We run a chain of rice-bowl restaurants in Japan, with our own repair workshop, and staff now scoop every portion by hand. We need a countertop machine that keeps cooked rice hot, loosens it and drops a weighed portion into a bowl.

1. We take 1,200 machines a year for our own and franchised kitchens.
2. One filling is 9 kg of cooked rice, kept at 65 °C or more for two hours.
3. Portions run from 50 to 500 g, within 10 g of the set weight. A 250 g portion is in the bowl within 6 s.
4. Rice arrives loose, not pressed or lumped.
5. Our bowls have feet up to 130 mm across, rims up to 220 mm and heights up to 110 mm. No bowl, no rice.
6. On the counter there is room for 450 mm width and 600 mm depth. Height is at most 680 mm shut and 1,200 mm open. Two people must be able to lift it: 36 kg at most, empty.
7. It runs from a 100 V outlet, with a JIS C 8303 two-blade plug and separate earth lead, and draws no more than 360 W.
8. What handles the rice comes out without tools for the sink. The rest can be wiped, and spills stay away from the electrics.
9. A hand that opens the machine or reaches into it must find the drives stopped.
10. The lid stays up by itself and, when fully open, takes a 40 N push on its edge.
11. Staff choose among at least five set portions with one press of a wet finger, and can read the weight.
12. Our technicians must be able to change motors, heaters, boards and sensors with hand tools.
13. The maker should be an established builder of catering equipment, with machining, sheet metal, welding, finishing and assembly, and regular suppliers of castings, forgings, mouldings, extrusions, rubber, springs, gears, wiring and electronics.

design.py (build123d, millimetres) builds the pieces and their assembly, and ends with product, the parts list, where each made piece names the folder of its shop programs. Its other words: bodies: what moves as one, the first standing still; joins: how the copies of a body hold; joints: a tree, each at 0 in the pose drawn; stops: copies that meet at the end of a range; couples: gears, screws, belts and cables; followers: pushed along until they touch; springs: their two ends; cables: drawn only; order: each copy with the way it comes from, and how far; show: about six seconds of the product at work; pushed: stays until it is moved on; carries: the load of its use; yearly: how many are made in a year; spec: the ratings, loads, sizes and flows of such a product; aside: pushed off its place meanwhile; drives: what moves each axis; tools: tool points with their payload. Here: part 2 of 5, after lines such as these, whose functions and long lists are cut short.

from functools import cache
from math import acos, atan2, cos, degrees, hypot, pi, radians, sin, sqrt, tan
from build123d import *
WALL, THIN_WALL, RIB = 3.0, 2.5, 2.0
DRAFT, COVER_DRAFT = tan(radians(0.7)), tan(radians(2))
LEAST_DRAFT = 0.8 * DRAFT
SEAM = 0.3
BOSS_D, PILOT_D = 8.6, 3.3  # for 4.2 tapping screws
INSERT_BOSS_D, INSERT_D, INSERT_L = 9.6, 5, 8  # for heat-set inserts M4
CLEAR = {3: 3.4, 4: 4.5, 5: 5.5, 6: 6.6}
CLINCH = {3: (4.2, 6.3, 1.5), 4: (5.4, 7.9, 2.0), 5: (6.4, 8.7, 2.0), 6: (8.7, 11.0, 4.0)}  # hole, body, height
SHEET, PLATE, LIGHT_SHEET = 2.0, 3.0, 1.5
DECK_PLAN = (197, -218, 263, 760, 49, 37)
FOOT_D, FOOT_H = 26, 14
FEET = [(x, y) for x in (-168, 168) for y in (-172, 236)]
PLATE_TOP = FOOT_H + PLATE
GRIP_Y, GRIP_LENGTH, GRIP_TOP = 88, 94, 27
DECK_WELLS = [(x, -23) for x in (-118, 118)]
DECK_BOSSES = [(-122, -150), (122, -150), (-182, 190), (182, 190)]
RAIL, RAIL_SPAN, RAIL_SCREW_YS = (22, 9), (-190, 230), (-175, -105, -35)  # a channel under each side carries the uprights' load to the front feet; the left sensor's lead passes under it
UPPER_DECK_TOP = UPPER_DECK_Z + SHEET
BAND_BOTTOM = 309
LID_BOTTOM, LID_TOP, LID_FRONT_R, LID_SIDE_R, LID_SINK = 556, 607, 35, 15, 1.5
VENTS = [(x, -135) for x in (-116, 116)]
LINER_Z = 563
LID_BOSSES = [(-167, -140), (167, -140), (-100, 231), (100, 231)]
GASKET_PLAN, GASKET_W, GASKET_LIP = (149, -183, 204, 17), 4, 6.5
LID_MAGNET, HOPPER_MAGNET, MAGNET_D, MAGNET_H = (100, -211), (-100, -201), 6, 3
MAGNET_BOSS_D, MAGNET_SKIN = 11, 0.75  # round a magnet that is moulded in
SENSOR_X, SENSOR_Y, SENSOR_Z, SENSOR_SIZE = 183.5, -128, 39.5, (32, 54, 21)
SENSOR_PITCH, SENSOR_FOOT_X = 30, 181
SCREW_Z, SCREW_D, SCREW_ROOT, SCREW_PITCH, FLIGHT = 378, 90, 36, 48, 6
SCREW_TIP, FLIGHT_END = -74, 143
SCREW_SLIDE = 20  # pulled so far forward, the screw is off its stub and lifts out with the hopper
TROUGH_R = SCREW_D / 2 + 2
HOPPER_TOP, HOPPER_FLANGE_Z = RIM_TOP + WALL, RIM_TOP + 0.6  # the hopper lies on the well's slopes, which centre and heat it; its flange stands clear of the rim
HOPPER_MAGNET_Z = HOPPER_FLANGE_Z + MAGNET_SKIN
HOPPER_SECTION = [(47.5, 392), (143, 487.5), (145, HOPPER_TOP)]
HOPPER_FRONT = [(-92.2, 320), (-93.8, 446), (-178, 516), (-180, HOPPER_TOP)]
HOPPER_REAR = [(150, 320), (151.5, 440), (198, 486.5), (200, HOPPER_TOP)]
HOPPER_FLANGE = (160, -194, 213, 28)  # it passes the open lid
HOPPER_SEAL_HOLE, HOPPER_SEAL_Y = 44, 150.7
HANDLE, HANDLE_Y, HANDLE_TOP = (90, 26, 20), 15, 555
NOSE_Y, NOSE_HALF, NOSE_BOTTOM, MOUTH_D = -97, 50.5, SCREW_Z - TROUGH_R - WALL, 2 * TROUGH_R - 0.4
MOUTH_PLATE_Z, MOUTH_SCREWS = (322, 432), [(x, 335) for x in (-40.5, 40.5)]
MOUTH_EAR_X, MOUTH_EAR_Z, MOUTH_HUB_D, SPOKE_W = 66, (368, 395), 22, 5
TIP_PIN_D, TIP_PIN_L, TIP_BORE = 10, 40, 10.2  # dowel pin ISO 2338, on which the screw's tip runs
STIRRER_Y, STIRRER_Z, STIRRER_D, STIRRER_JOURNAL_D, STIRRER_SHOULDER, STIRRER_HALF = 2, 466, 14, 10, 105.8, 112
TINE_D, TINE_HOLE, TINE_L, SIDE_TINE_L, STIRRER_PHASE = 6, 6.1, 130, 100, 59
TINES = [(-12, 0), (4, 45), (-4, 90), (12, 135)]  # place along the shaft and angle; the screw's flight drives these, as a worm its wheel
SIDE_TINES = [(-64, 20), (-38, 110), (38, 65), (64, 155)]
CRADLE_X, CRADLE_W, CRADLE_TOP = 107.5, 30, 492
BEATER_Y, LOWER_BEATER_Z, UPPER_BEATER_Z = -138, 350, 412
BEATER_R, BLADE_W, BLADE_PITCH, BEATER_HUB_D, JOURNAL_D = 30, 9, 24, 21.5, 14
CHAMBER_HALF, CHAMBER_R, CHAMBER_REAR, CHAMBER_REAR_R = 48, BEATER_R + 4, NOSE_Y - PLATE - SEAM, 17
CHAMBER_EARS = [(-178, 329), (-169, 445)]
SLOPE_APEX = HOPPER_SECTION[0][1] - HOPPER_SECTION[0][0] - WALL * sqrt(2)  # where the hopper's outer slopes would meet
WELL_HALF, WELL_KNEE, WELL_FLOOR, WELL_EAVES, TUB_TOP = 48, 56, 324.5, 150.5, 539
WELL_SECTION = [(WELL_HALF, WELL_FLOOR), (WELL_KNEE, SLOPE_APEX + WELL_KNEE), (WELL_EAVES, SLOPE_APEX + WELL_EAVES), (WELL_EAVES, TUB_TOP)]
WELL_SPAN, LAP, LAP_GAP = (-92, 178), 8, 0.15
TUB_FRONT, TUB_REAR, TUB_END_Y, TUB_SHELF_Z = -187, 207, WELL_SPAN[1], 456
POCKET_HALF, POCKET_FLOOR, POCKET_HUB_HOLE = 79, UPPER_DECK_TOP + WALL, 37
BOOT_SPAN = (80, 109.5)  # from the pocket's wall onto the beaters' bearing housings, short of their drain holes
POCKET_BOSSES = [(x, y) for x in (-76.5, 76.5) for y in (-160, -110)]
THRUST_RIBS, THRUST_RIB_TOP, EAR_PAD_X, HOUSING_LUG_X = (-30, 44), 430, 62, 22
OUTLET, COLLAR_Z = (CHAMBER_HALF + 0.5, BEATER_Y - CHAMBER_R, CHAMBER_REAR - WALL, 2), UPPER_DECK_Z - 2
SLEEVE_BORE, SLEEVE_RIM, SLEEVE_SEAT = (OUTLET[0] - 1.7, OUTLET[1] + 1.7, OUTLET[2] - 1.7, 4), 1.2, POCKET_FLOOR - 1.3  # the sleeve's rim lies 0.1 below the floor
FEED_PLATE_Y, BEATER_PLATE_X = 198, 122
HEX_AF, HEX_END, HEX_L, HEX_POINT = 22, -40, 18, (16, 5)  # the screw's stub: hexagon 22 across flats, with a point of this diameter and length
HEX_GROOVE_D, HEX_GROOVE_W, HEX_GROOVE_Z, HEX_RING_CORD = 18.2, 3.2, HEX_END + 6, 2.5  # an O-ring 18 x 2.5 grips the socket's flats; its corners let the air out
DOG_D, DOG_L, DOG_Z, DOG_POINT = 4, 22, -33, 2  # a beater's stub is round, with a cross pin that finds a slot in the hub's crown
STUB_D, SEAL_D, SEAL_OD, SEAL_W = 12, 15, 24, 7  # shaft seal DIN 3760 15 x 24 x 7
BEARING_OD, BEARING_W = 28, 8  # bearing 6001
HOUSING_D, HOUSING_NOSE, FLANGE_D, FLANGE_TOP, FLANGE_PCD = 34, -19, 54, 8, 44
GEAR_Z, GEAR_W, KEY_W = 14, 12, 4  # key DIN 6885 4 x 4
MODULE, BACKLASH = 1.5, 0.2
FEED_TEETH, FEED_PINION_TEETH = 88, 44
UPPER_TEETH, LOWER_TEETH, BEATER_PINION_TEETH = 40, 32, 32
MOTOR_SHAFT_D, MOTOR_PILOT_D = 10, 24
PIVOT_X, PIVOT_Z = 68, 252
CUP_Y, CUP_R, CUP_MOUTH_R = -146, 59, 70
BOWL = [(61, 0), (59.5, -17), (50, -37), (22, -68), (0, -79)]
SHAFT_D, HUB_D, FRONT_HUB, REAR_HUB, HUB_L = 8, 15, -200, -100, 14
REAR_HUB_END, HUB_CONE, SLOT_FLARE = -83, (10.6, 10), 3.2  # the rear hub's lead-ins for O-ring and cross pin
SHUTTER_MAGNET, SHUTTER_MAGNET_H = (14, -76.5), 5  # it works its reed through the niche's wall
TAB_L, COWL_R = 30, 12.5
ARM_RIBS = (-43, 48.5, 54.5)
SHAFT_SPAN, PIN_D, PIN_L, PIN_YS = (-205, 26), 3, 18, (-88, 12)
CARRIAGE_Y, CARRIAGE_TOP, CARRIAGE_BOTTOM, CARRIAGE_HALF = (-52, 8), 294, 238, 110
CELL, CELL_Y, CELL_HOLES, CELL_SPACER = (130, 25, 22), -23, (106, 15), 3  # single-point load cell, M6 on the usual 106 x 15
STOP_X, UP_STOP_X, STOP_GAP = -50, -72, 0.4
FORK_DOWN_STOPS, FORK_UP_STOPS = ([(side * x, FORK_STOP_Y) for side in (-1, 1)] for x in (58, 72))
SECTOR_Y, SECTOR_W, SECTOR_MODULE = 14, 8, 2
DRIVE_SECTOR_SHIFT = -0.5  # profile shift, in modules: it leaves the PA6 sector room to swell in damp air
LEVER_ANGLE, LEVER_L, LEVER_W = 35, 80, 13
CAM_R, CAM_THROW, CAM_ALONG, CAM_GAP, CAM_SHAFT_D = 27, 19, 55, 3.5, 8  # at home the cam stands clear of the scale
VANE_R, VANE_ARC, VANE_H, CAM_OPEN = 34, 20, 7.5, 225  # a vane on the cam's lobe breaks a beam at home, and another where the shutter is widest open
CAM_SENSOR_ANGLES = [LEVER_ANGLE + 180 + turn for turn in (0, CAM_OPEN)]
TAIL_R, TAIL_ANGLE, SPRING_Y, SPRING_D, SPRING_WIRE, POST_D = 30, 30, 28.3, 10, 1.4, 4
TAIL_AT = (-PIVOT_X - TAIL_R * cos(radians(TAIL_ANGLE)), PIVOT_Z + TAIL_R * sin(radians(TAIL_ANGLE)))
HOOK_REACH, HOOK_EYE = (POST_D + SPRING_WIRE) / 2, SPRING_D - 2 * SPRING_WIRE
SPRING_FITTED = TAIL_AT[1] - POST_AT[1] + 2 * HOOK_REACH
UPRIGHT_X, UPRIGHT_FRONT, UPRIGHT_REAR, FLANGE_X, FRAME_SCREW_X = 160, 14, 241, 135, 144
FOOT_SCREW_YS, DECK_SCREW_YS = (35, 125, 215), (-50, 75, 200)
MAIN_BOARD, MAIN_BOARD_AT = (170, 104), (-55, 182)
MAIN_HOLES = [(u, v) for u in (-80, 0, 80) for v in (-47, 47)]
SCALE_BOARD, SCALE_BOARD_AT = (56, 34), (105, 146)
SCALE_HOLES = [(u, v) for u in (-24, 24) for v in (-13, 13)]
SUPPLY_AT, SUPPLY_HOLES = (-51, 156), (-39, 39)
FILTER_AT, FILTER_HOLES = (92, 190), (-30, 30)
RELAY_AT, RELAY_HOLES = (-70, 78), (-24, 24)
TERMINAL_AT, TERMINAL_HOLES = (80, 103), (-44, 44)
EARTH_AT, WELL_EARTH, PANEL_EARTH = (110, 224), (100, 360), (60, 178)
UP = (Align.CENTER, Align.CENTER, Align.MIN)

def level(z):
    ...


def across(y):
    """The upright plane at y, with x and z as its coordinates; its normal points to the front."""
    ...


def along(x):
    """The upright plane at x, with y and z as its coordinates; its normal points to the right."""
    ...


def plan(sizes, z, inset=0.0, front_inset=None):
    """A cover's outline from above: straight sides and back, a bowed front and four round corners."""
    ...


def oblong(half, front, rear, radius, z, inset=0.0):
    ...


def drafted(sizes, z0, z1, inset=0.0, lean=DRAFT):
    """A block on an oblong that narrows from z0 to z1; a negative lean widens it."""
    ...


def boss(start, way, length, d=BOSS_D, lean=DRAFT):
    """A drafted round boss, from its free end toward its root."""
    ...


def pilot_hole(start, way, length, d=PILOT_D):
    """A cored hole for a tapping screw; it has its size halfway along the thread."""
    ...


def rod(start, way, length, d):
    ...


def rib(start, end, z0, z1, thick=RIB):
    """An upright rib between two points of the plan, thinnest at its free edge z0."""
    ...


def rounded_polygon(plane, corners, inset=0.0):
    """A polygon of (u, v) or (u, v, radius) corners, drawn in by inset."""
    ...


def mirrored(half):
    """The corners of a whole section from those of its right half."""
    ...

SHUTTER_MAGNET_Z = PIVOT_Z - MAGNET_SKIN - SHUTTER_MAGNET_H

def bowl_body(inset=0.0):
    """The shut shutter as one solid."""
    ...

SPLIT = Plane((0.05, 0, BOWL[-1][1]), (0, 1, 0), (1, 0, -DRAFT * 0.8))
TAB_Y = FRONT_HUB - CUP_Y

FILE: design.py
def finger_tab(y, inset=0.0):
    r = HUB_D / 2 + 3.5
    corners = [(PIVOT_X + u, v) for u, v in ((-r, 0), (-r + 3, -9), (-3.5, -TAB_L), (3.5, -TAB_L), (r - 3, -9), (r, 0))]
    with BuildSketch(across(y)) as tab:
        Polygon(*corners, align=None)
        fillet(tab.vertices().group_by(Axis.Y)[0], 3.2)
        with Locations((PIVOT_X, 0)):
            Circle(r)
        if inset:
            offset(amount=-inset)
    return tab.sketch


def shutter_bores(reach=0.0):
    """What the side cores form: the hollow of the finger tab, the shaft's bores and the slot for its cross pin."""
    with BuildPart() as hollow:
        extrude(rounded_polygon(across(TAB_Y + 2), [(PIVOT_X - 5.5, -10, 1), (PIVOT_X - 1.8, 2.2 - TAB_L, 1), (PIVOT_X + 1.8, 2.2 - TAB_L, 1), (PIVOT_X + 5.5, -10, 1)]), amount=2 + reach, dir=(0, -1, 0))
    end, pin, half = REAR_HUB_END - CUP_Y, PIN_YS[0] - CUP_Y, PIN_D / 2 + 0.1
    with BuildPart() as slot:  # flared for the pin, and coned for the O-ring
        corners = mirrored([(half, pin - half), (half, pin + half), (SLOT_FLARE, end), (SLOT_FLARE, end + 2)])
        extrude(rounded_polygon(Plane((PIVOT_X, 0, 0)), corners), amount=PIN_L / 2 + 1, both=True)
        add(Solid.make_cone((SHAFT_D + 0.25) / 2, HUB_CONE[0] / 2, HUB_CONE[1], Plane((PIVOT_X, end - HUB_CONE[1], 0), z_dir=(0, 1, 0))))
    return [hollow.part, rod((PIVOT_X, TAB_Y + HUB_L, 0), (0, -1, 0), HUB_L + reach, SHAFT_D + 0.25), rod((PIVOT_X, REAR_HUB - CUP_Y, 0), (0, 1, 0), HUB_L + reach, SHAFT_D + 0.25), slot.part]


def shutter_magnet():
    return rod((SHUTTER_MAGNET[0], SHUTTER_MAGNET[1] - CUP_Y, SHUTTER_MAGNET_Z - PIVOT_Z), (0, 0, 1), SHUTTER_MAGNET_H, MAGNET_D)


def drafted_end(part, y, way):
    """Ends a piece at y with two faces that slope back from the parting plane z = 0."""
    for lean in (-COVER_DRAFT / 2, COVER_DRAFT / 2):
        part = part.split(Plane((0, y, 0), z_dir=(0, way, lean)), Keep.BOTTOM)
    return part


@cache
def make_right_shutter():
    ear, ear_h = (SHUTTER_MAGNET[0], SHUTTER_MAGNET[1] - CUP_Y), SHUTTER_MAGNET_H + 2 * MAGNET_SKIN
    with BuildPart() as half:
        add(bowl_body())
        with BuildSketch():  # a bead round the rim, and an arm to each hub
            Circle(BOWL[0][0] + 2)
            for y in (FRONT_HUB, REAR_HUB):
                with Locations((20, y - CUP_Y + 1)):
                    Rectangle(PIVOT_X - 20 - 5, HUB_L - 2, align=Align.MIN)
            with Locations(ear):
                Rectangle(MAGNET_BOSS_D - 2, 14, align=(Align.CENTER, Align.MAX))
        extrude(amount=-WALL)
        add(boss((*ear, -ear_h), (0, 0, 1), ear_h, MAGNET_BOSS_D))
        add(drafted_end(rod((PIVOT_X, TAB_Y, 0), (0, 1, 0), HUB_L + 1, HUB_D), TAB_Y + HUB_L, 1))
        with BuildSketch(across(REAR_HUB_END - CUP_Y), mode=Mode.PRIVATE) as hub:  # as high as its cross pin is long
            with Locations((PIVOT_X, 0)):
                Ellipse(HUB_D / 2, PIN_L / 2 + 0.3)
        add(drafted_end(extrude(hub.sketch, amount=REAR_HUB_END - REAR_HUB + 1, mode=Mode.PRIVATE), REAR_HUB - CUP_Y, -1))
        web = extrude(rounded_polygon(Plane.XZ, [(0, 0), (PIVOT_X, 0), (PIVOT_X, -7), (PIVOT_X - 8, -14), (0, -22)]), amount=PIVOT_X, both=True, mode=Mode.PRIVATE)
        for y in ARM_RIBS:
            add(rib((12, y), (PIVOT_X - 1, y), -22, -1) & web)
        add(drafted_end(extrude(finger_tab(TAB_Y), amount=5, dir=(0, 1, 0), mode=Mode.PRIVATE), TAB_Y + 4, 1))
        add(bowl_body(THIN_WALL), mode=Mode.SUBTRACT)
        split(bisect_by=SPLIT, keep=Keep.TOP)
        add(shutter_bores(), mode=Mode.SUBTRACT)
        add([shutter_magnet(), rod((*ear, 0), (0, 0, -1), ear_h, 3)], mode=Mode.SUBTRACT)  # the magnet stands between two pins in the mould
    return half.part


@cache
def make_left_shutter():
    with BuildPart() as half:
        add(make_right_shutter())
        mirror(about=Plane.YZ, mode=Mode.REPLACE)
    return half.part


# ======== Hopper and food zone


@cache
def hopper_body(grow=0.0):
    """The room in the hopper: a round trough under a funnel. Grown by the wall, its outside."""
    top = HOPPER_TOP + 10
    (x0, z0), (x1, z1), (x2, _) = HOPPER_SECTION
    floor = SCREW_Z - TROUGH_R
    section = mirrored([(TROUGH_R - (x0 - TROUGH_R) * (SCREW_Z - floor) / (z0 - SCREW_Z), floor, TROUGH_R - 1), (x0, z0, 15), (x1, z1, 20), (x2, top)])
    f, r = HOPPER_FRONT, HOPPER_REAR
    side = [f[0], r[0], (*r[1], 15), (*r[2], 20), (r[3][0], top + 5), (f[3][0], top + 5), (*f[2], 20), (*f[1], 15)]
    with BuildPart() as body:
        extrude(rounded_polygon(Plane.XZ, section, -grow), amount=250, both=True)
        extrude(rounded_polygon(Plane.YZ, side, -grow), amount=170, both=True, mode=Mode.INTERSECT)
        sharp = [e for e in body.edges() if e.center().Z < top - 1 and (e.start_point() - e.end_point()).Z ** 2 > 0.01]
        floor_ends = [e for e in body.edges().filter_by(Axis.X) if e.center().Z < floor + 1]
        fillet(sharp + floor_ends, 3 + grow / 3)
    return body.part


NOSE_BACK = Plane((0, NOSE_Y + WALL, NOSE_BOTTOM), (1, 0, 0), (0, 1, -LEAST_DRAFT))
HOPPER_SIDE_LEAN = (HOPPER_SECTION[2][0] - HOPPER_SECTION[1][0]) / (HOPPER_TOP + 10 - HOPPER_SECTION[1][1])


def hopper_openings(reach=0.0):
    """The mouth in front of the screw, the hole for its hub's seal behind it, and the holes for the mouth plate's screws."""
    screws = [rod((x, NOSE_Y + WALL + 1, z), (0, -1, 0), WALL + 1 + reach, CLEAR[4]) for x, z in MOUTH_SCREWS]
    return [rod((0, NOSE_Y + 12, SCREW_Z), (0, -1, 0), 12 + reach, MOUTH_D), rod((0, HOPPER_REAR[0][0] - 2, SCREW_Z), (0, 1, 0), 8 + reach, HOPPER_SEAL_HOLE), *screws]


def hopper_magnet():
    return rod((*HOPPER_MAGNET, HOPPER_MAGNET_Z), (0, 0, 1), MAGNET_H, MAGNET_D)


def hopper_nose():
    """The flat seat of the mouth plate; it runs out into the front wall."""
    with BuildPart() as nose:
        extrude(rounded_polygon(across(NOSE_Y), mirrored([(NOSE_HALF - 0.5, NOSE_BOTTOM, 5), (NOSE_HALF + 0.8, HOPPER_FRONT[1][1])])), amount=2 * WALL, dir=(0, 1, 0))
        split(bisect_by=NOSE_BACK, keep=Keep.BOTTOM)
    return nose.part


def hopper_guide():
    """A rib with a pointed foot, which comes down beside the beater unit and keeps it on its stubs."""
    x, low, high = -CHAMBER_HALF - WALL - 1.2, UPPER_BEATER_Z, UPPER_BEATER_Z + 48
    with BuildPart() as guide:
        extrude(rounded_polygon(across(-110), [(x, high), (x - 0.4, low + 12), (x - 2.4, low), (x - 3.1, low), (x - 3.6, high)]), amount=15, dir=(0, 1, 0))
        extrude(rounded_polygon(Plane.YZ, [(-108, low), (-95, low), (-95, high), (-109, high)]), amount=-WELL_EAVES, dir=(1, 0, 0), mode=Mode.INTERSECT)
    return guide.part


def cradle(x):
    """An open bearing for the stirrer, on the hopper's slope."""
    r = STIRRER_JOURNAL_D / 2 + 0.2
    slot = mirrored([(r, STIRRER_Z - r, r - 0.2), (r + 0.4, CRADLE_TOP - 5), (r + 4, CRADLE_TOP + 1)])
    with BuildPart() as bearing:
        add(rib((x, STIRRER_Y - CRADLE_W / 2), (x, STIRRER_Y + CRADLE_W / 2), CRADLE_TOP, SLOPE_APEX + CRADLE_X - 5))
        add(hopper_body(WALL / 2), mode=Mode.INTERSECT)
        extrude(rounded_polygon(Plane((x, STIRRER_Y, 0), (0, 1, 0), (1, 0, 0)), slot), amount=WALL, both=True, mode=Mode.SUBTRACT)
    return bearing.part


@cache
def make_hopper():
    boss_h = MAGNET_H + 2 * MAGNET_SKIN
    with BuildPart() as hopper:
        add(hopper_body(WALL))
        split(bisect_by=level(HOPPER_TOP), keep=Keep.BOTTOM)
        extrude(oblong(*HOPPER_FLANGE, HOPPER_FLANGE_Z), amount=HOPPER_TOP - HOPPER_FLANGE_Z)
        add(boss((*HOPPER_MAGNET, HOPPER_FLANGE_Z + boss_h), (0, 0, -1), boss_h, MAGNET_BOSS_D))
        with Locations((HOPPER_MAGNET[0], HOPPER_MAGNET[1] + 5, HOPPER_FLANGE_Z)):
            Box(9, 10, HOPPER_TOP - HOPPER_FLANGE_Z, align=UP)
        add([hopper_nose(), hopper_guide()])
        add(hopper_body(), mode=Mode.SUBTRACT)
        add([cradle(x) for x in (-CRADLE_X, CRADLE_X)])
        add(hopper_magnet(), mode=Mode.SUBTRACT)
        add(rod((*HOPPER_MAGNET, HOPPER_FLANGE_Z), (0, 0, 1), boss_h, 3), mode=Mode.SUBTRACT)  # left by the pins that hold it in the mould
        add(hopper_openings(), mode=Mode.SUBTRACT)
    return hopper.part


def handle_outline(z, inset=0.0, below=0.0):
    length, height, _ = HANDLE
    return rounded_polygon(level(z), mirrored([(length / 2, -height - below), (length / 2, 0, 10)]), inset)


@cache
def make_hopper_handle():
    """A hood that the fingers hook under; z = 0 is the hopper's wall, y = 0 the hood's top."""
    depth = HANDLE[2]
    with BuildPart() as handle:
        loft([handle_outline(0), handle_outline(depth, DRAFT * depth)], ruled=True)
        loft([handle_outline(z, THIN_WALL + DRAFT * (depth - z), 2 * THIN_WALL) for z in (RIB, depth)], ruled=True, mode=Mode.SUBTRACT)
    return handle.part


SEAL_LIP_D, SEAL_LIP_REACH = SCREW_ROOT - 0.6, 4.5  # the lip is stretched by 0.6 over the hub


@cache
def make_hopper_seal():
    """A grommet with a thin cone that the rice presses onto the screw's hub; z = 0 is the inner face of the hopper's rear wall."""
    r, lip = HOPPER_SEAL_HOLE / 2 + 0.1, SEAL_LIP_D / 2
    return turned((lip, -SEAL_LIP_REACH), (lip + 1, -SEAL_LIP_REACH), (r - 1.4, -1.8), (r + 2, -1.8), (r + 2, 0.1), (r, 0.1), (r, WALL - 0.1), (r + 2, WALL - 0.1), (r + 2, WALL + 1.8),
                  (r - 1.8, WALL + 1.8), (r - 2, -1), (lip, 0.8 - SEAL_LIP_REACH))


@cache
def make_mouth_plate():
    """It closes the beaters' inlet round the hopper's mouth, and carries the pin for the screw's tip; its ears go down in front of the liner's pads."""
    low, high = MOUTH_EAR_Z
    outline = mirrored([(NOSE_HALF, MOUTH_PLATE_Z[0], 5), (NOSE_HALF, low - 6, 3), (MOUTH_EAR_X, low, 3), (MOUTH_EAR_X, high, 3), (NOSE_HALF, high, 3), (NOSE_HALF, MOUTH_PLATE_Z[1], 5)])
    with BuildPart() as plate:
        extrude(rounded_polygon(across(NOSE_Y), outline), amount=PLATE, dir=(0, -1, 0))
        with BuildSketch(Plane((0, NOSE_Y, SCREW_Z), (1, 0, 0), (0, -1, 0))) as windows:
            Circle(MOUTH_D / 2)
            Circle(MOUTH_HUB_D / 2, mode=Mode.SUBTRACT)
            with PolarLocations(0, 3, 90):
                Rectangle(MOUTH_D, SPOKE_W, align=(Align.MIN, Align.CENTER), mode=Mode.SUBTRACT)
            fillet(windows.vertices(), 3)
            Circle(TIP_PIN_D / 2 + 0.05)
        extrude(amount=PLATE, mode=Mode.SUBTRACT)
        add(holes(across(NOSE_Y), MOUTH_SCREWS, 4), mode=Mode.SUBTRACT)
    return plate.part


def on_tine(z, angle):
    """The middle of a tine, in the stirrer's own frame."""
    return Plane((0, 0, z), (0, 0, 1), (cos(radians(angle)), sin(radians(angle)), 0))


@cache
def make_stirrer_shaft():
    r, journal = STIRRER_D / 2, STIRRER_JOURNAL_D / 2
    end = [(0, STIRRER_HALF), (journal - 1, STIRRER_HALF), (journal, STIRRER_HALF - 1), (journal, STIRRER_SHOULDER), (r - 1, STIRRER_SHOULDER), (r, STIRRER_SHOULDER - 1)]
    with BuildPart() as shaft:
        revolve(rounded_polygon(Plane.XZ, end + [(u, -v) for u, v in reversed(end)]), Axis.Z)
        add([hole for tine in TINES + SIDE_TINES for hole in holes(on_tine(*tine), [(0, 0)], TINE_HOLE)], mode=Mode.SUBTRACT)
    return shaft.part


def tine(length):
    with BuildPart() as bar:
        Cylinder(TINE_D / 2, length)
        chamfer(bar.edges().filter_by(GeomType.CIRCLE), 1)
    return bar.part


@cache
def make_stirrer_tine():
    return tine(TINE_L)


@cache
def make_side_tine():
    return tine(SIDE_TINE_L)


LINER_PLAN = mirrored([(174, -203, 34), (174, 200, 6), (154, 200, 3), (154, 238, 18)])
LINER_DOME, LINER_TOP = (146, -180, 200, 22), LINER_Z + 20


@cache
def liner_dome(inset=0.0):
    """The inner lid's dome; its corrugations lead the condensate back to the rice."""
    waves = [(-100 + 20 * k, LINER_TOP - 6 * (k % 2)) for k in range(15)]
    side = [(-200, LINER_Z - 10), (230, LINER_Z - 10), (230, LINER_TOP), *reversed(waves), (-200, LINER_TOP)]
    with BuildPart() as dome:
        add(drafted(LINER_DOME, LINER_Z - 1, LINER_TOP + 2, inset, 0.2))
        extrude(rounded_polygon(Plane.YZ, side, inset), amount=160, both=True, mode=Mode.INTERSECT)
        for x, y in VENTS:
            add(boss((x, y, LID_TOP - 2.5), (0, 0, -1), LID_TOP - LINER_TOP + 3.5, 22 - 2 * inset, COVER_DRAFT))  # a chimney into each vent cap
    return dome.part


@cache
def make_inner_lid():
    with BuildPart() as liner:
        add(liner_dome())
        split(bisect_by=level(LINER_Z), keep=Keep.TOP)
        extrude(rounded_polygon(level(LINER_Z), LINER_PLAN), amount=THIN_WALL, dir=(0, 0, 1))
        for inset in (-GASKET_W / 2 - 1.5, GASKET_W / 2):  # two ribs form the gasket's groove
            extrude(oblong(*GASKET_PLAN, LINER_Z, inset), amount=-2.5)
            extrude(oblong(*GASKET_PLAN, LINER_Z, inset + 1.5), amount=-2.5, mode=Mode.SUBTRACT)
        add(liner_dome(THIN_WALL), mode=Mode.SUBTRACT)
        with BuildSketch(level(LINER_Z)):  # slots that point to the middle of the back let it grow in the steam
            for x, y in LID_BOSSES:
                with Locations((x, y)):
                    SlotOverall(10, CLEAR[5], rotation=degrees(atan2(y - LID_BOSSES[-1][1], x)))
        extrude(amount=THIN_WALL, mode=Mode.SUBTRACT)
    return liner.part


GASKET_LOW, GASKET_FOOT = HOPPER_TOP - 0.7, LINER_Z - 2.7  # the shut lid bends the lip by 0.7


def gasket_loft(*rings):
    """A solid through the gasket's outline at each (height, inset)."""
    with BuildPart() as body:
        loft([oblong(*GASKET_PLAN, z, inset) for z, inset in rings], ruled=True)
    return body.part


@cache
def make_lid_gasket():
    """A foot, 0.5 wider than its groove, and a thin lip that the lid's own weight bends."""
    foot, root = GASKET_W / 2 + 0.25, GASKET_FOOT - 0.6
    with BuildPart() as gasket:
        add(gasket_loft((GASKET_LOW, -GASKET_LIP), (GASKET_LOW + 0.6, -GASKET_LIP), (GASKET_FOOT, -foot), (LINER_Z, -foot)))
        add(gasket_loft((GASKET_LOW, 0.4 - GASKET_LIP), (root, 0.4 - foot)), mode=Mode.SUBTRACT)
        add(gasket_loft((root, foot), (LINER_Z, foot)), mode=Mode.SUBTRACT)
    return gasket.part


def chamber_front(x, z):
    """Where the beater housing's front face lies; it leans like the liner's ribs that it bears on."""
    return BEATER_Y - CHAMBER_R - WALL + LEAST_DRAFT * (x + CHAMBER_HALF - z + POCKET_FLOOR)


def chamber_outline(x, inset=0.0):
    """The beater housing from the side; it stands on the front liner's floor and is open below. Its foot and its rear face have no draft."""
    lean = LEAST_DRAFT * (x + CHAMBER_HALF)
    r, low, rear = CHAMBER_R + WALL, POCKET_FLOOR - lean - 2 * inset, CHAMBER_REAR + lean * (not inset)
    top = UPPER_BEATER_Z + r
    corners = [(chamber_front(-CHAMBER_HALF, low), low), (rear, low), (rear, top, CHAMBER_REAR_R), (chamber_front(-CHAMBER_HALF, top), top, r - 0.5)]
    return rounded_polygon(along(x), corners, inset + lean)


def chamber_body(inset=0.0, start=-CHAMBER_HALF):
    with BuildPart() as body:
        loft([chamber_outline(x, inset) for x in (start, CHAMBER_HALF + WALL - inset)], ruled=True)
    return body.part


def chamber_inlet():
    """The opening that faces the hopper's mouth; it widens toward the cover for draft."""
    with BuildPart() as wedge:
        for x in (-CHAMBER_HALF - 1, CHAMBER_HALF):
            with BuildSketch(along(x)):
                with Locations((CHAMBER_REAR - 4, SCREW_Z)):
                    Rectangle(10, 2 * (TROUGH_R + 0.5 + DRAFT * (CHAMBER_HALF - x)))
        loft(ruled=True)
    return wedge.part


def chamber_ears(x):
    with BuildSketch(along(x)) as ears:
        for (y, z), turn in zip(CHAMBER_EARS, (0, -47)):
            with Locations(Location((y, z), turn)):
                Circle(7)
                Rectangle(9, 14, align=(Align.MIN, Align.CENTER))
    return ears.sketch


@cache
def make_beater_housing():
    with BuildPart() as housing:
        add(chamber_body())
        extrude(chamber_ears(-CHAMBER_HALF), amount=WALL)
        for y, z in CHAMBER_EARS:
            add(boss((-CHAMBER_HALF + 9, y, z), (-1, 0, 0), 9, INSERT_BOSS_D))
            add(rod((-CHAMBER_HALF, y, z), (1, 0, 0), 9, INSERT_D), mode=Mode.SUBTRACT)
        add(chamber_body(WALL, -CHAMBER_HALF - 1), mode=Mode.SUBTRACT)
        add(chamber_inlet(), mode=Mode.SUBTRACT)
        for z in (LOWER_BEATER_Z, UPPER_BEATER_Z):
            add(rod((CHAMBER_HALF, BEATER_Y, z), (1, 0, 0), WALL, BEATER_HUB_D + 0.6), mode=Mode.SUBTRACT)
    return housing.part


@cache
def make_beater_cover():
    with BuildPart() as cover:
        extrude(chamber_outline(-CHAMBER_HALF), amount=WALL, dir=(-1, 0, 0))
        extrude(chamber_ears(-CHAMBER_HALF), amount=-WALL)
        for z in (LOWER_BEATER_Z, UPPER_BEATER_Z):  # plain bearings for the beaters' free ends
            add(boss((-CHAMBER_HALF - 10, BEATER_Y, z), (1, 0, 0), 8, JOURNAL_D + 5.5))
            add(boss((-CHAMBER_HALF - 10, BEATER_Y, z), (1, 0, 0), 10, JOURNAL_D + 0.4), mode=Mode.SUBTRACT)
        for y, z in CHAMBER_EARS:
            add(rod((-CHAMBER_HALF, y, z), (-1, 0, 0), WALL, CLEAR[4]), mode=Mode.SUBTRACT)
    return cover.part


def hexagon(plane, flats):
    with BuildSketch(plane) as section:
        RegularPolygon(flats / 2, 6, major_radius=False)
    return section.sketch


BEATER_SPAN = CHAMBER_HALF - 0.4
BEATER_HUB_END = BEATER_PLATE_X + HEX_END + 16
CROWN_FLOOR, CROWN_FLARE = BEATER_PLATE_X + DOG_Z - DOG_D / 2 - 0.5, 4.8


def beater_cores(reach=0.0):
    """The hub's bore with its crown of four pointed teeth, and the hollow of the journal."""
    half = DOG_D / 2 + 0.15
    slot = mirrored([(half, CROWN_FLOOR), (half + 0.1, BEATER_HUB_END - CROWN_FLARE), (half + 0.1 + CROWN_FLARE, BEATER_HUB_END)])
    with BuildPart() as crown:
        for plane in (Plane.XZ, Plane.YZ):
            extrude(rounded_polygon(plane, slot), amount=BEATER_HUB_D, both=True)
        add(rod((0, 0, 0), (0, 0, 1), BEATER_HUB_END, BEATER_HUB_D), mode=Mode.INTERSECT)
        add(boss((0, 0, BEATER_HUB_END), (0, 0, -1), BEATER_HUB_END - BEATER_SPAN, SEAL_D + 0.6, -LEAST_DRAFT))
    return [crown.part, boss((0, 0, -BEATER_SPAN), (0, 0, -1), 9 + reach, JOURNAL_D - 5.5)]


def beater_fin(turn, z0, z1, r, root, tip):
    """A rib or blade from the axis out to r, thickest at the axis; a blade also gets narrower toward its tip, for draft."""
    with BuildPart() as fin:
        plane = Plane((0, 0, 0), (0, 0, 1), (cos(radians(turn)), sin(radians(turn)), 0))
        for at, thick, less in ((0, root, 0), (r, tip, 0.05 * r * (z1 - z0 < 20))):
            with BuildSketch(plane.offset(at)):
                with Locations(((z0 + z1) / 2, 0)):
                    Rectangle(z1 - z0 - less, thick)
        loft(ruled=True)
    return fin.part


@cache
def make_beater():
    """A cross-shaped shaft with four staggered rows of blades; z = 0 is the middle of the housing."""
    with BuildPart() as beater:
        add(rod((0, 0, BEATER_SPAN), (0, 0, 1), BEATER_HUB_END - BEATER_SPAN, BEATER_HUB_D))
        add(rod((0, 0, -BEATER_SPAN), (0, 0, -1), 9, JOURNAL_D))
        for side, r in ((1, BEATER_HUB_D / 2), (-1, JOURNAL_D / 2)):  # thrust discs, coned for draft
            disc = [(0, 3), (r + 3.5, 2), (r + 3.5, 0.2), (r, 0), (0, 0)]
            revolve(rounded_polygon(Plane.XZ, [(u, side * (BEATER_SPAN - v)) for u, v in disc]), Axis.Z)
        for turn in (0, 90, 180, 270):
            add(beater_fin(turn, 1 - BEATER_SPAN, BEATER_SPAN - 1, 10, 2.8, 2.5))
            count = 3 if turn % 180 else 4
            for k in range(count):
                z = (k - (count - 1) / 2) * BLADE_PITCH
                add(beater_fin(turn, z - BLADE_W / 2, z + BLADE_W / 2, BEATER_R - 0.1, 2.8, 1.9))
        add(beater_cores(), mode=Mode.SUBTRACT)
    return beater.part


SCREW_START, SCREW_END, SCREW_HUB_END = SCREW_TIP - FEED_PLATE_Y, FLIGHT_END - FEED_PLATE_Y, HEX_END + HEX_L
SOCKET_AF, SOCKET_PILOT, SOCKET_ROOM, SCREW_PHASE = HEX_AF + 0.2, HEX_AF + 0.5, 3, 1  # the stub's point bears on the pilot hole's floor
SOCKET_CONE, HUB_POINT, TIP_CONE = (26.5, 5.5), (31, 4), 12.5  # lead-ins for the stub and its O-ring, the hopper's seal and the pin
TIP_DEPTH = NOSE_Y - PLATE + TIP_PIN_L - SCREW_TIP + SCREW_SLIDE + 1


@cache
def make_feed_screw():
    with BuildSketch(Plane.XZ) as groove:
        with Locations((SCREW_ROOT / 2, 0)):
            Rectangle(SCREW_D / 2, SCREW_PITCH - FLIGHT, align=Align.MIN)
    with BuildPart() as turn:
        with BuildLine() as path:
            Helix(SCREW_PITCH, SCREW_PITCH, SCREW_ROOT / 2)
        sweep(groove.sketch, path.line, is_frenet=True)
    root, pilot, bore = SCREW_ROOT / 2, SOCKET_PILOT / 2, TIP_BORE / 2
    with BuildPart() as screw:
        add(rod((0, 0, SCREW_START), (0, 0, 1), SCREW_END - SCREW_START, SCREW_D))
        for k in range(-1, int((SCREW_END - SCREW_START) / SCREW_PITCH) + 1):
            with Locations((0, 0, SCREW_START + SCREW_PHASE + k * SCREW_PITCH)):
                add(turn.part, mode=Mode.SUBTRACT)
        add(turned((0, SCREW_END), (root, SCREW_END), (root, SCREW_HUB_END - HUB_POINT[1]), (HUB_POINT[0] / 2, SCREW_HUB_END), (0, SCREW_HUB_END)))
        add(turned((0, HEX_END), (pilot, HEX_END), (pilot, SCREW_HUB_END - SOCKET_CONE[1]), (SOCKET_CONE[0] / 2, SCREW_HUB_END), (0, SCREW_HUB_END)), mode=Mode.SUBTRACT)
        extrude(hexagon(level(SCREW_HUB_END), SOCKET_AF), amount=SOCKET_ROOM - HEX_L, mode=Mode.SUBTRACT)
        lead_in = (TIP_CONE / 2 - bore) / tan(radians(30))
        add(turned((0, SCREW_START), (TIP_CONE / 2, SCREW_START), (bore, SCREW_START + lead_in), (bore, SCREW_START + TIP_DEPTH), (0, SCREW_START + TIP_DEPTH)), mode=Mode.SUBTRACT)
    return screw.part


# ======== The tub's liners


def lap_section(y, grow=0.0):
    """Where a liner laps round the well's end; its upright sides lean for draft."""
    floor, knee, eaves, top = WELL_SECTION
    corners = [(*floor, 1), (*knee, 7), (*eaves, 1), (top[0] + LEAST_DRAFT * (top[1] + 10 - eaves[1]), top[1] + 10)]
    return rounded_polygon(across(y), mirrored(corners), -LIGHT_SHEET - LAP_GAP - grow)


def leaning(y, way, z=POCKET_FLOOR):
    """An end wall of the front liner, which faces that way along y and leans outward from its floor."""
    return Plane((0, y, z), (1, 0, 0), (0, way, -LEAST_DRAFT))


FRONT_LAP_END = Plane((0, WELL_SPAN[0] + LAP, POCKET_FLOOR), (1, 0, 0), (0, 1, LEAST_DRAFT))


@cache
def front_liner_body(grow=0.0):
    """The room in the front liner: the well's funnel, carried on over a pocket for the beater unit. Grown by the wall, its outside."""
    start, high = TUB_FRONT - 10, SLOPE_APEX + POCKET_HALF + 10
    with BuildPart() as body:
        pocket = mirrored([(POCKET_HALF, POCKET_FLOOR, 3), (POCKET_HALF + LEAST_DRAFT * (high - POCKET_FLOOR), high)])
        extrude(rounded_polygon(across(start), pocket, -grow), amount=WELL_SPAN[0] + 10 - start, dir=(0, 1, 0))
        split(bisect_by=leaning(WELL_SPAN[0] + grow, 1), keep=Keep.BOTTOM)
        extrude(lap_section(start, grow), amount=WELL_SPAN[0] + 2 * LAP - start, dir=(0, 1, 0))
        split(bisect_by=leaning(TUB_FRONT - grow, -1), keep=Keep.BOTTOM)
    return body.part


def outlet_room(grow=0.0):
    return drafted(OUTLET, POCKET_FLOOR + 1, COLLAR_Z, -grow)


def pocket_hub_holes(reach=0.0):
    return [rod((POCKET_HALF - 1, BEATER_Y, z), (1, 0, 0), 25 + reach, POCKET_HUB_HOLE) for z in (LOWER_BEATER_Z, UPPER_BEATER_Z)]


def pocket_rib(x, corners, top):
    """A rib across the pocket, of that outline from the side."""
    with BuildPart() as part:
        add(rib((x, TUB_FRONT - WALL), (x, WELL_SPAN[0] + WALL), top, POCKET_FLOOR - 1, RIB))
        extrude(rounded_polygon(along(x), corners), amount=WALL, both=True, mode=Mode.INTERSECT)
    return part.part


@cache
def make_front_liner():
    under = POCKET_FLOOR - 1
    with BuildPart() as liner:
        add(front_liner_body(WALL))
        split(bisect_by=level(TUB_TOP), keep=Keep.BOTTOM)
        split(bisect_by=FRONT_LAP_END, keep=Keep.BOTTOM)
        add(outlet_room(RIB))  # a collar through the deck, from which drops fall into the cup
        add([front_liner_body(), outlet_room(), drafted(OUTLET, SLEEVE_SEAT, POCKET_FLOOR + 1, -RIB, -DRAFT)], mode=Mode.SUBTRACT)
        for x in THRUST_RIBS:  # they take the rice's thrust on the beater housing
            face = [(chamber_front(x + RIB, z) - SEAM, z) for z in (under, THRUST_RIB_TOP - 16)]
            add(pocket_rib(x, [(TUB_FRONT - 1.5, under), *face, (TUB_FRONT - 1.5, THRUST_RIB_TOP)], THRUST_RIB_TOP))
        for side in (-1, 1):
            y, top = NOSE_Y + SEAM, MOUTH_EAR_Z[1] + 2  # a ramp draws the mouth plate's ear forward, and a pad keeps it there
            face = [(y + LEAST_DRAFT * (z - MOUTH_EAR_Z[0]), z) for z in (under, top - 12)]
            add(pocket_rib(side * EAR_PAD_X, [(WELL_SPAN[0] + 1.5, under), *face, (WELL_SPAN[0] + 1.5, top)], top))
            y, top = CHAMBER_REAR + SEAM, POCKET_FLOOR + 4  # a lug behind the housing's foot
            add(pocket_rib(side * HOUSING_LUG_X, [(y, under), (y, top - 2), (y + 2, top), (WELL_SPAN[0] + 1.5, top), (WELL_SPAN[0] + 1.5, under)], top))
        x = CHAMBER_HALF + WALL + SEAM + WALL / 2  # the beater unit's seat, when it is pushed onto its stubs
        add(rib((x, BEATER_Y - 20), (x, BEATER_Y + 20), POCKET_FLOOR + 8, under, WALL - 0.2))
        for x, y in POCKET_BOSSES:
            add(boss((x, y, POCKET_FLOOR + 12), (0, 0, -1), 13))
            add(pilot_hole((x, y, UPPER_DECK_TOP), (0, 0, 1), 12.5), mode=Mode.SUBTRACT)
        add(pocket_hub_holes(), mode=Mode.SUBTRACT)
    return liner.part


@cache
def make_outlet_sleeve():
    """It lines the front liner's collar, and is pushed up from below for washing."""
    top = SLEEVE_SEAT + SLEEVE_RIM
    with BuildPart() as sleeve:
        add(drafted(OUTLET, top, BAND_BOTTOM, 0.25))
        add(drafted(OUTLET, SLEEVE_SEAT, top, 0.2 - RIB, -DRAFT))
        add(drafted(SLEEVE_BORE, top - 1, top + 0.5, lean=-1), mode=Mode.SUBTRACT)  # a flared mouth
        add(drafted(SLEEVE_BORE, top - 0.9, BAND_BOTTOM - 1, lean=-DRAFT), mode=Mode.SUBTRACT)
    return sleeve.part


@cache
def make_hub_boot():
    """Cut from silicone tube; it grips its bearing housing, fills the liner's hole and keeps splashes from the beater drive."""
    return tube(POCKET_HUB_HOLE + 0.2, HOUSING_D - 0.4, 0, BOOT_SPAN[1] - BOOT_SPAN[0])


REAR_LINER_TOP = Plane((0, WELL_SPAN[1] - LAP, TUB_TOP), (1, 0, 0), (0, tan(radians(3)), 1))  # it leans, so that the mould shuts on a slope
REAR_LINER_BOSSES = [(x, SCREW_Z) for x in (-38, 38)]  # their screws are reached through the feed gear's holes


@cache
def rear_liner_body(grow=0.0):
    """The room in the rear liner: a lap round the well's end, and a bay for the hopper's rear slope."""
    start, apex = WELL_SPAN[1] - LAP, SLOPE_APEX - LIGHT_SHEET
    section = mirrored([(POCKET_HALF, apex + POCKET_HALF), (WELL_EAVES, apex + WELL_EAVES, 3), (WELL_EAVES, TUB_TOP + 8)])
    with BuildPart() as body:
        loft([rounded_polygon(across(y), section, LEAST_DRAFT * (y - start) - grow) for y in (start + 1, TUB_REAR + grow)], ruled=True)
        split(bisect_by=Plane((0, TUB_END_Y, TUB_SHELF_Z), (1, 0, 0), (0, 1, -1)).offset(grow), keep=Keep.BOTTOM)
        loft([lap_section(y, grow + DRAFT * (TUB_END_Y - y)) for y in (start, TUB_END_Y + grow)], ruled=True)
    return body.part


@cache
def make_rear_liner():
    back = TUB_END_Y + THIN_WALL
    with BuildPart() as liner:
        add(rear_liner_body(THIN_WALL))
        split(bisect_by=REAR_LINER_TOP, keep=Keep.BOTTOM)
        add(rear_liner_body(), mode=Mode.SUBTRACT)
        add(boss((0, back + 3, SCREW_Z), (0, -1, 0), 4, HOUSING_D + 2 * THIN_WALL))  # a collar on the bearing housing's nose
        add(boss((0, back + 3, SCREW_Z), (0, -1, 0), 3 + THIN_WALL, HOUSING_D + 0.4, -DRAFT), mode=Mode.SUBTRACT)
        for x, z in REAR_LINER_BOSSES:
            add(boss((x, FEED_PLATE_Y, z), (0, -1, 0), FEED_PLATE_Y - back + 1, BOSS_D - 1))
            add(pilot_hole((x, FEED_PLATE_Y, z), (0, -1, 0), FEED_PLATE_Y - back), mode=Mode.SUBTRACT)
    return liner.part


# ======== Drives

STUB_END, BEARING_SEAT = GEAR_Z + GEAR_W - 0.5, FLANGE_TOP - 2 * BEARING_W
KEY_L, KEYWAY_FLOOR, KEYWAY_TOP = 10, STUB_D / 2 - 2.5, STUB_D / 2 + 1.8
KEY_Z, STUB_THREAD, GEAR_BORE, KEYWAY_W = GEAR_Z + 5.5, 11, STUB_D + 0.04, KEY_W + 0.04
FLANGE_HOLES = [(FLANGE_PCD / 2 * cos(radians(a)), FLANGE_PCD / 2 * sin(radians(a))) for a in (60, 180, 300)]
DRAIN_Z, DRAIN_D = BEARING_SEAT - 2, 3
PINION_HUB_Z, PINION_HUB_D, SET_SCREW_Z, MOTOR_FLAT = 4.5, 22, 9, 4

def teeth(module, count, backlash, first=0.0, some=None, shift=0.0):
    """Involute teeth of 20 degrees, the first on the angle given; with some, only so many, closed through the centre."""
    pitch_r = module * count / 2
    datum_r, thick = pitch_r + shift * module, pi * module / 2 + 2 * shift * module * tan(radians(20)) - backlash
    base_r, root_r, tip_r = pitch_r * cos(radians(20)), datum_r - 1.25 * module, datum_r + module
    involute = lambda r: tan(acos(min(base_r / r, 1))) - acos(min(base_r / r, 1))
    half = lambda r: thick / (2 * pitch_r) + involute(pitch_r) - involute(r)
    at = lambda r, a: (r * cos(a), r * sin(a))
    low, step = root_r + 0.3 * module, 2 * pi / count
    foot = half(low) + 0.22 * module / root_r
    with BuildLine() as tooth:
        for way in (-1, 1):
            Line(at(root_r, way * foot), at(low, way * half(low)))
            ThreePointArc(*[at(r, way * half(r)) for r in (low, datum_r, tip_r)])
        ThreePointArc(at(tip_r, -half(tip_r)), at(tip_r, 0), at(tip_r, half(tip_r)))
        ThreePointArc(at(root_r, foot), at(root_r, step / 2), at(root_r, step - foot))
    with BuildSketch() as outline:
        with BuildLine():
            add([e.rotate(Axis.Z, first + degrees(k * step)) for k in range(some or count) for e in tooth.edges()])
            if some:
                Polyline(at(root_r, radians(first) + some * step - foot), (0, 0), at(root_r, radians(first) - foot))
        make_face()
    return outline.sketch


def keyed_bore(z):
    with BuildSketch(level(z)) as bore:
        Circle(GEAR_BORE / 2)
        Rectangle(KEYWAY_TOP, KEYWAY_W, align=(Align.MIN, Align.CENTER))
    return bore.sketch


def stub(head):
    """Seal track, bearing seat, keyway and thread behind a head of that profile."""
    shank = [(SEAL_D / 2, BEARING_SEAT - 0.5), (SEAL_D / 2 - 0.5, BEARING_SEAT), (STUB_D / 2, BEARING_SEAT), (STUB_D / 2, STUB_END - 0.6), (STUB_D / 2 - 0.6, STUB_END), (0, STUB_END)]
    with BuildPart() as part:
        revolve(rounded_polygon(Plane.XZ, [(0, HEX_END), *head, *shank]), Axis.Z)
        add(rod((0, 0, STUB_END), (0, 0, -1), STUB_THREAD, 5), mode=Mode.SUBTRACT)
        add(rod((0, 0, STUB_END), (0, 0, -1), STUB_THREAD + 2.5, 4.2), mode=Mode.SUBTRACT)
        with BuildSketch(along(KEYWAY_FLOOR)):
            with Locations((0, KEY_Z)):
                SlotOverall(KEY_L, KEY_W, rotation=90)
        extrude(amount=5, mode=Mode.SUBTRACT)
    return part.part


@cache
def make_drive_stub():
    corner, seal_end = HEX_AF / sqrt(3) + 0.2, HEX_END + HEX_L
    with BuildPart() as part:
        add(stub([(HEX_POINT[0] / 2, HEX_END), (corner, HEX_END + HEX_POINT[1]), (corner, seal_end), (SEAL_D / 2, seal_end)]))
        extrude(hexagon(level(HEX_END), HEX_AF), amount=STUB_END - HEX_END, mode=Mode.INTERSECT)
        add(tube(2 * HEX_AF, HEX_GROOVE_D, HEX_GROOVE_Z, HEX_GROOVE_Z + HEX_GROOVE_W), mode=Mode.SUBTRACT)
    return part.part


@cache
def make_beater_stub():
    with BuildPart() as part:
        add(stub([(SEAL_D / 2 - DOG_POINT, HEX_END), (SEAL_D / 2, HEX_END + DOG_POINT)]))
        add(rod((0, -SEAL_D, DOG_Z), (0, 1, 0), 2 * SEAL_D, DOG_D), mode=Mode.SUBTRACT)
    return part.part


@cache
def make_bearing_housing():
    r, seal, seat = HOUSING_D / 2, SEAL_OD / 2, BEARING_OD / 2
    profile = [(seal, HOUSING_NOSE), (r - 1, HOUSING_NOSE), (r, HOUSING_NOSE + 1), (r, PLATE), (FLANGE_D / 2, PLATE), (FLANGE_D / 2, FLANGE_TOP - 0.5), (FLANGE_D / 2 - 0.5, FLANGE_TOP),
               (seat + 0.5, FLANGE_TOP), (seat, FLANGE_TOP - 0.5), (seat, BEARING_SEAT), (seal + 0.5, BEARING_SEAT), (seal, BEARING_SEAT - 0.5)]
    with BuildPart() as housing:
        revolve(rounded_polygon(Plane.XZ, profile), Axis.Z)
        with Locations(*[(u, v, FLANGE_TOP) for u, v in FLANGE_HOLES]):
            Hole(CLEAR[4] / 2, FLANGE_TOP - PLATE)
        add(rod((0, 0, DRAIN_Z), (0, -1, 0), r + 1, DRAIN_D), mode=Mode.SUBTRACT)  # drains the gap behind the seal
    return housing.part


@cache
def make_bearing_retainer():
    with BuildPart() as ring:
        with BuildSketch():
            Circle(FLANGE_D / 2)
            Circle(SEAL_OD / 2, mode=Mode.SUBTRACT)
            with Locations(*FLANGE_HOLES):
                Circle(CLEAR[4] / 2, mode=Mode.SUBTRACT)
        extrude(amount=LIGHT_SHEET)
    return ring.part


LIGHTENING_PCD, LIGHTENING_D, LIGHTENING_COUNT = 76, 24, 6


@cache
def make_feed_gear():
    with BuildPart() as gear:
        extrude(teeth(MODULE, FEED_TEETH, BACKLASH), amount=GEAR_W, dir=(0, 0, 1))
        extrude(keyed_bore(0), amount=GEAR_W, mode=Mode.SUBTRACT)
        with PolarLocations(LIGHTENING_PCD / 2, LIGHTENING_COUNT):
            Hole(LIGHTENING_D / 2)
    return gear.part


def pinion(count):
    """z = 0 is the hub's end."""
    hub = GEAR_Z - PINION_HUB_Z
    with BuildPart() as gear:
        add(rod((0, 0, 0), (0, 0, 1), hub, PINION_HUB_D))
        extrude(level(hub) * teeth(MODULE, count, BACKLASH), amount=GEAR_W, dir=(0, 0, 1))
        Hole(MOTOR_SHAFT_D / 2)
        add(rod((0, 0, SET_SCREW_Z - PINION_HUB_Z), (1, 0, 0), PINION_HUB_D / 2, 5), mode=Mode.SUBTRACT)
    return gear.part


@cache
def make_feed_pinion():
    return pinion(FEED_PINION_TEETH)


@cache
def make_beater_pinion():
    return pinion(BEATER_PINION_TEETH)


MOULDED_FACE, MOULDED_HUB_D = 8, 19.4


def moulded_gear(count):
    rim = MODULE * (count / 2 - 1.25) - 2.4
    with BuildPart() as gear:
        extrude(teeth(MODULE, count, BACKLASH), amount=MOULDED_FACE, dir=(0, 0, 1))
        for z, way in ((0, 1), (MOULDED_FACE, -1)):
            add(boss((0, 0, z), (0, 0, way), 2.7, 2 * rim, -COVER_DRAFT), mode=Mode.SUBTRACT)
        for z, way, length in ((0, 1, MOULDED_FACE / 2), (GEAR_W, -1, GEAR_W - MOULDED_FACE / 2)):
            add(boss((0, 0, z), (0, 0, way), length, MOULDED_HUB_D - 2 * DRAFT * length))
        extrude(keyed_bore(0), amount=GEAR_W, mode=Mode.SUBTRACT)
    return gear.part


@cache
def make_upper_beater_gear():
    return moulded_gear(UPPER_TEETH)


@cache
def make_lower_beater_gear():
    return moulded_gear(LOWER_TEETH)


# ======== Shutter gear. Sectors and cam: z = 0 is their rear face, z points to the front.

SECTOR_TEETH = round(2 * PIVOT_X / SECTOR_MODULE)
SECTOR_STEP, SECTOR_REAR = 360 / SECTOR_TEETH, SECTOR_Y + SECTOR_W
SECTOR_HUB = SECTOR_REAR - CARRIAGE_Y[1] - 1.2
CLIP_T, CLIP_GROOVE = 0.7, 6  # E-clip DIN 6799 size 6
CLIP_YS = (CARRIAGE_Y[0] - 1.1 - CLIP_T, SECTOR_REAR + 0.05)
RING_Y, RING_GROOVE = REAR_HUB + 3.5, (6, 2.1)  # the O-ring 6 x 1.5 that grips in a shutter half's rear hub


def sector(first, count, arm_angle, arm_length, shift=0.0):
    """So many teeth from the angle given, on a cored web, and an arm."""
    rim, last = PIVOT_X + (shift - 1.25) * SECTOR_MODULE - 2.2, first + (count - 1) * SECTOR_STEP
    with BuildPart() as part:
        extrude(teeth(SECTOR_MODULE, SECTOR_TEETH, 0.3, first, count, shift), amount=SECTOR_W, dir=(0, 0, 1))
        with BuildSketch():
            with Locations(Location((0, 0), arm_angle)):
                SlotCenterPoint((arm_length / 2, 0), (arm_length, 0), LEVER_W)
        extrude(amount=SECTOR_W)
        with BuildSketch(level(SECTOR_W)) as pockets:
            with BuildLine():
                arc = CenterArc((0, 0), rim, first + 1, last - first - 2)
                tip = Vector(5, 0).rotate(Axis.Z, (first + last) / 2)
                Polyline(arc @ 1, tip, arc @ 0)
            make_face()
            fillet(pockets.vertices().sort_by_distance((0, 0, 0))[1:], 2.5)
            with Locations(Location((0, 0), arm_angle)):
                end = arm_length if arm_length > TAIL_R else arm_length - 8.5
                SlotCenterPoint(((6 + end) / 2, 0), (end, 0), LEVER_W - 5.5)
        extrude(amount=THIN_WALL - SECTOR_W, taper=1, mode=Mode.SUBTRACT)
        add(boss((0, 0, SECTOR_HUB), (0, 0, -1), SECTOR_HUB, PIN_L))
        Hole(SHAFT_D / 2 + 0.04)
        with Locations((0, 0, SECTOR_REAR - PIN_YS[1] - PIN_D / 2)):  # slot for the cross pin
            Box(PIN_D + 0.06, PIN_L + 2, 10, align=UP, mode=Mode.SUBTRACT)
    return part.part


@cache
def make_drive_sector():
    """On the right shaft; the cam bears on its lever."""
    return sector(180 - 10 * SECTOR_STEP, 11, LEVER_ANGLE - 90, LEVER_L - LEVER_W / 2, DRIVE_SECTOR_SHIFT)


@cache
def make_spring_sector():
    """On the left shaft; the closing spring pulls on its tail."""
    with BuildPart() as part:
        add(sector(-1.5 * SECTOR_STEP, 12, 180 - TAIL_ANGLE, TAIL_R))
        with Locations((TAIL_AT[0] + PIVOT_X, TAIL_AT[1] - PIVOT_Z)):
            Hole(INSERT_D / 2)
    return part.part


CAM_CENTRE = (-CAM_THROW * cos(radians(LEVER_ANGLE)), -CAM_THROW * sin(radians(LEVER_ANGLE)))


@cache
def make_shutter_cam():
    with BuildPart() as cam:
        add(rod((*CAM_CENTRE, 0), (0, 0, 1), SECTOR_W, 2 * CAM_R))
        add(boss((*CAM_CENTRE, SECTOR_W), (0, 0, -1), SECTOR_W - THIN_WALL, 2 * CAM_R - 5.6, -COVER_DRAFT), mode=Mode.SUBTRACT)
        add(boss((0, 0, SECTOR_W), (0, 0, -1), SECTOR_W - 1, CAM_SHAFT_D + 5))
        with BuildSketch():
            Circle(CAM_SHAFT_D / 2 + 0.02)
            with Locations((1 - CAM_SHAFT_D / 2 - 0.02, 0)):
                Rectangle(10, 10, align=(Align.MAX, Align.CENTER), mode=Mode.SUBTRACT)
        extrude(amount=SECTOR_W, mode=Mode.SUBTRACT)
        with BuildSketch():
            SlotArc(CenterArc((0, 0), VANE_R, CAM_SENSOR_ANGLES[0] - VANE_ARC / 2, VANE_ARC, mode=Mode.PRIVATE), RIB)
        extrude(amount=VANE_H, dir=(0, 0, -1), taper=1)
    return cam.part


SHAFT_SIZE = SHAFT_D - 0.04
SHAFT_GROOVES = [(y, CLIP_T + 0.05, CLIP_GROOVE) for y in CLIP_YS] + [(RING_Y - RING_GROOVE[1] / 2, RING_GROOVE[1], RING_GROOVE[0])]


@cache
def make_shutter_shaft():
    """z is the machine's y."""
    with BuildPart() as shaft:
        add(rod((0, 0, SHAFT_SPAN[0]), (0, 0, 1), SHAFT_SPAN[1] - SHAFT_SPAN[0], SHAFT_SIZE))
        chamfer(shaft.edges().filter_by(GeomType.CIRCLE), 0.6)
        for z, width, d in SHAFT_GROOVES:
            with BuildSketch(level(z)):
                Circle(SHAFT_D)
                Circle(d / 2, mode=Mode.SUBTRACT)
            extrude(amount=width, mode=Mode.SUBTRACT)
        for z in PIN_YS:
            add(rod((0, -SHAFT_D, z), (0, 1, 0), 2 * SHAFT_D, PIN_D), mode=Mode.SUBTRACT)
    return shaft.part


@cache
def make_shutter_spring():
    with BuildPart() as spring:
        add(tube(SPRING_D, SPRING_D - 2 * SPRING_WIRE, 0, SPRING_FITTED))
        with BuildSketch(Plane.XZ):  # the eyes of the two hooks
            with Locations((0, (HOOK_EYE + SPRING_WIRE) / 2), (0, SPRING_FITTED - (HOOK_EYE + SPRING_WIRE) / 2)):
                Circle(HOOK_EYE / 2)
        extrude(amount=SPRING_D, both=True, mode=Mode.SUBTRACT)
    return spring.part


def tube(outer, bore, z0, z1):
    with BuildPart() as part:
        with BuildSketch(level(z0)):
            Circle(outer / 2)
            Circle(bore / 2, mode=Mode.SUBTRACT)
        extrude(amount=z1 - z0)
    return part.part


# ======== Sheet metal but for the sensor brackets


def flange(start, end, out, turn, length, t=SHEET):
    """A flange bent square at a radius of t. start, end: the sheet's edge, on the face inside the bend; out: where the sheet would run on; length: outside."""
    out, turn = Vector(out), Vector(turn)
    with BuildPart() as part:
        with BuildSketch(Plane(start, out, out.cross(turn))):
            with Locations((0, t)):
                Circle(2 * t)
                Circle(t, mode=Mode.SUBTRACT)
                Rectangle(2 * t, 2 * t, align=(Align.MIN, Align.MAX), mode=Mode.INTERSECT)
            with Locations((t, t)):
                Rectangle(t, length - 2 * t, align=Align.MIN)
        run = Vector(end) - Vector(start)
        extrude(amount=run.length, dir=run.normalized())
    return part.part


def holes(plane, places, d, reach=8):
    """Round holes through a sheet that lies at or near the plane."""
    return [rod(plane.from_local_coords((u, v, -reach)), plane.z_dir, 2 * reach, d) for u, v in places]


def pair(at, offsets):
    return [(at[0] + u, at[1]) for u in offsets]


def around(at, offsets, hand=1):
    return [(at[0] + hand * u, at[1] + v) for u, v in offsets]


UPRIGHT_FEET = [(x, y) for x in (-FRAME_SCREW_X, FRAME_SCREW_X) for y in FOOT_SCREW_YS]
DECK_SCREWS = [(x, y) for x in (-FRAME_SCREW_X, FRAME_SCREW_X) for y in DECK_SCREW_YS]
RAIL_SCREWS = [(x, y) for x in (-FRAME_SCREW_X, FRAME_SCREW_X) for y in RAIL_SCREW_YS]
SENSOR_FEET = [(x, SENSOR_Y + k * SENSOR_PITCH / 2) for x in (-SENSOR_FOOT_X, SENSOR_FOOT_X) for k in (-1, 1)]
MAINS_FEET = pair(FILTER_AT, FILTER_HOLES) + pair(RELAY_AT, RELAY_HOLES) + pair(TERMINAL_AT, TERMINAL_HOLES)
UP_STOPS = [(UP_STOP_X, CELL_Y), *FORK_UP_STOPS]
BOARD_POSTS = around(MAIN_BOARD_AT, MAIN_HOLES) + around(SCALE_BOARD_AT, SCALE_HOLES)


@cache
def make_base_plate():
    top = level(PLATE_TOP)
    with BuildPart() as plate:
        extrude(plan(DECK_PLAN, FOOT_H, 6), amount=PLATE)
        with BuildSketch(top):  # room for the fingers under the grips
            with Locations((-DECK_PLAN[0], GRIP_Y), (DECK_PLAN[0], GRIP_Y)):
                RectangleRounded(56, GRIP_LENGTH + 6, 10)
        extrude(amount=-PLATE, mode=Mode.SUBTRACT)
        for places, d in ((FEET, CLINCH[6][0]), (DECK_WELLS + SENSOR_FEET + MAINS_FEET, CLINCH[4][0]), (DECK_BOSSES, CLEAR[4]), (UPRIGHT_FEET, CLEAR[5]), (RAIL_SCREWS, CLINCH[5][0]),
                          (pair(SUPPLY_AT, SUPPLY_HOLES), CLEAR[3]), ([EARTH_AT], 4)):
            add(holes(top, places, d), mode=Mode.SUBTRACT)
        with BuildSketch(top):  # air inlet
            with Locations((10, 60)):
                with GridLocations(10, 0, 7, 1):
                    SlotOverall(50, 4, rotation=90)
        extrude(amount=-PLATE, mode=Mode.SUBTRACT)
    return plate.part


@cache
def make_base_rail():
    """x = 0 is the line of its screws."""
    (front, rear), half, under = RAIL_SPAN, RAIL[0] / 2 - 2 * SHEET, FOOT_H - SHEET
    with BuildPart() as rail:
        with Locations((0, (front + rear) / 2, under)):
            Box(2 * half, rear - front, SHEET, align=UP)
        for side in (-1, 1):
            add(flange((side * half, front, under), (side * half, rear, under), (side, 0, 0), (0, 0, -1), RAIL[1]))
        add(holes(level(under), [(0, y) for y in RAIL_SCREW_YS + FOOT_SCREW_YS], CLEAR[5]), mode=Mode.SUBTRACT)
    return rail.part
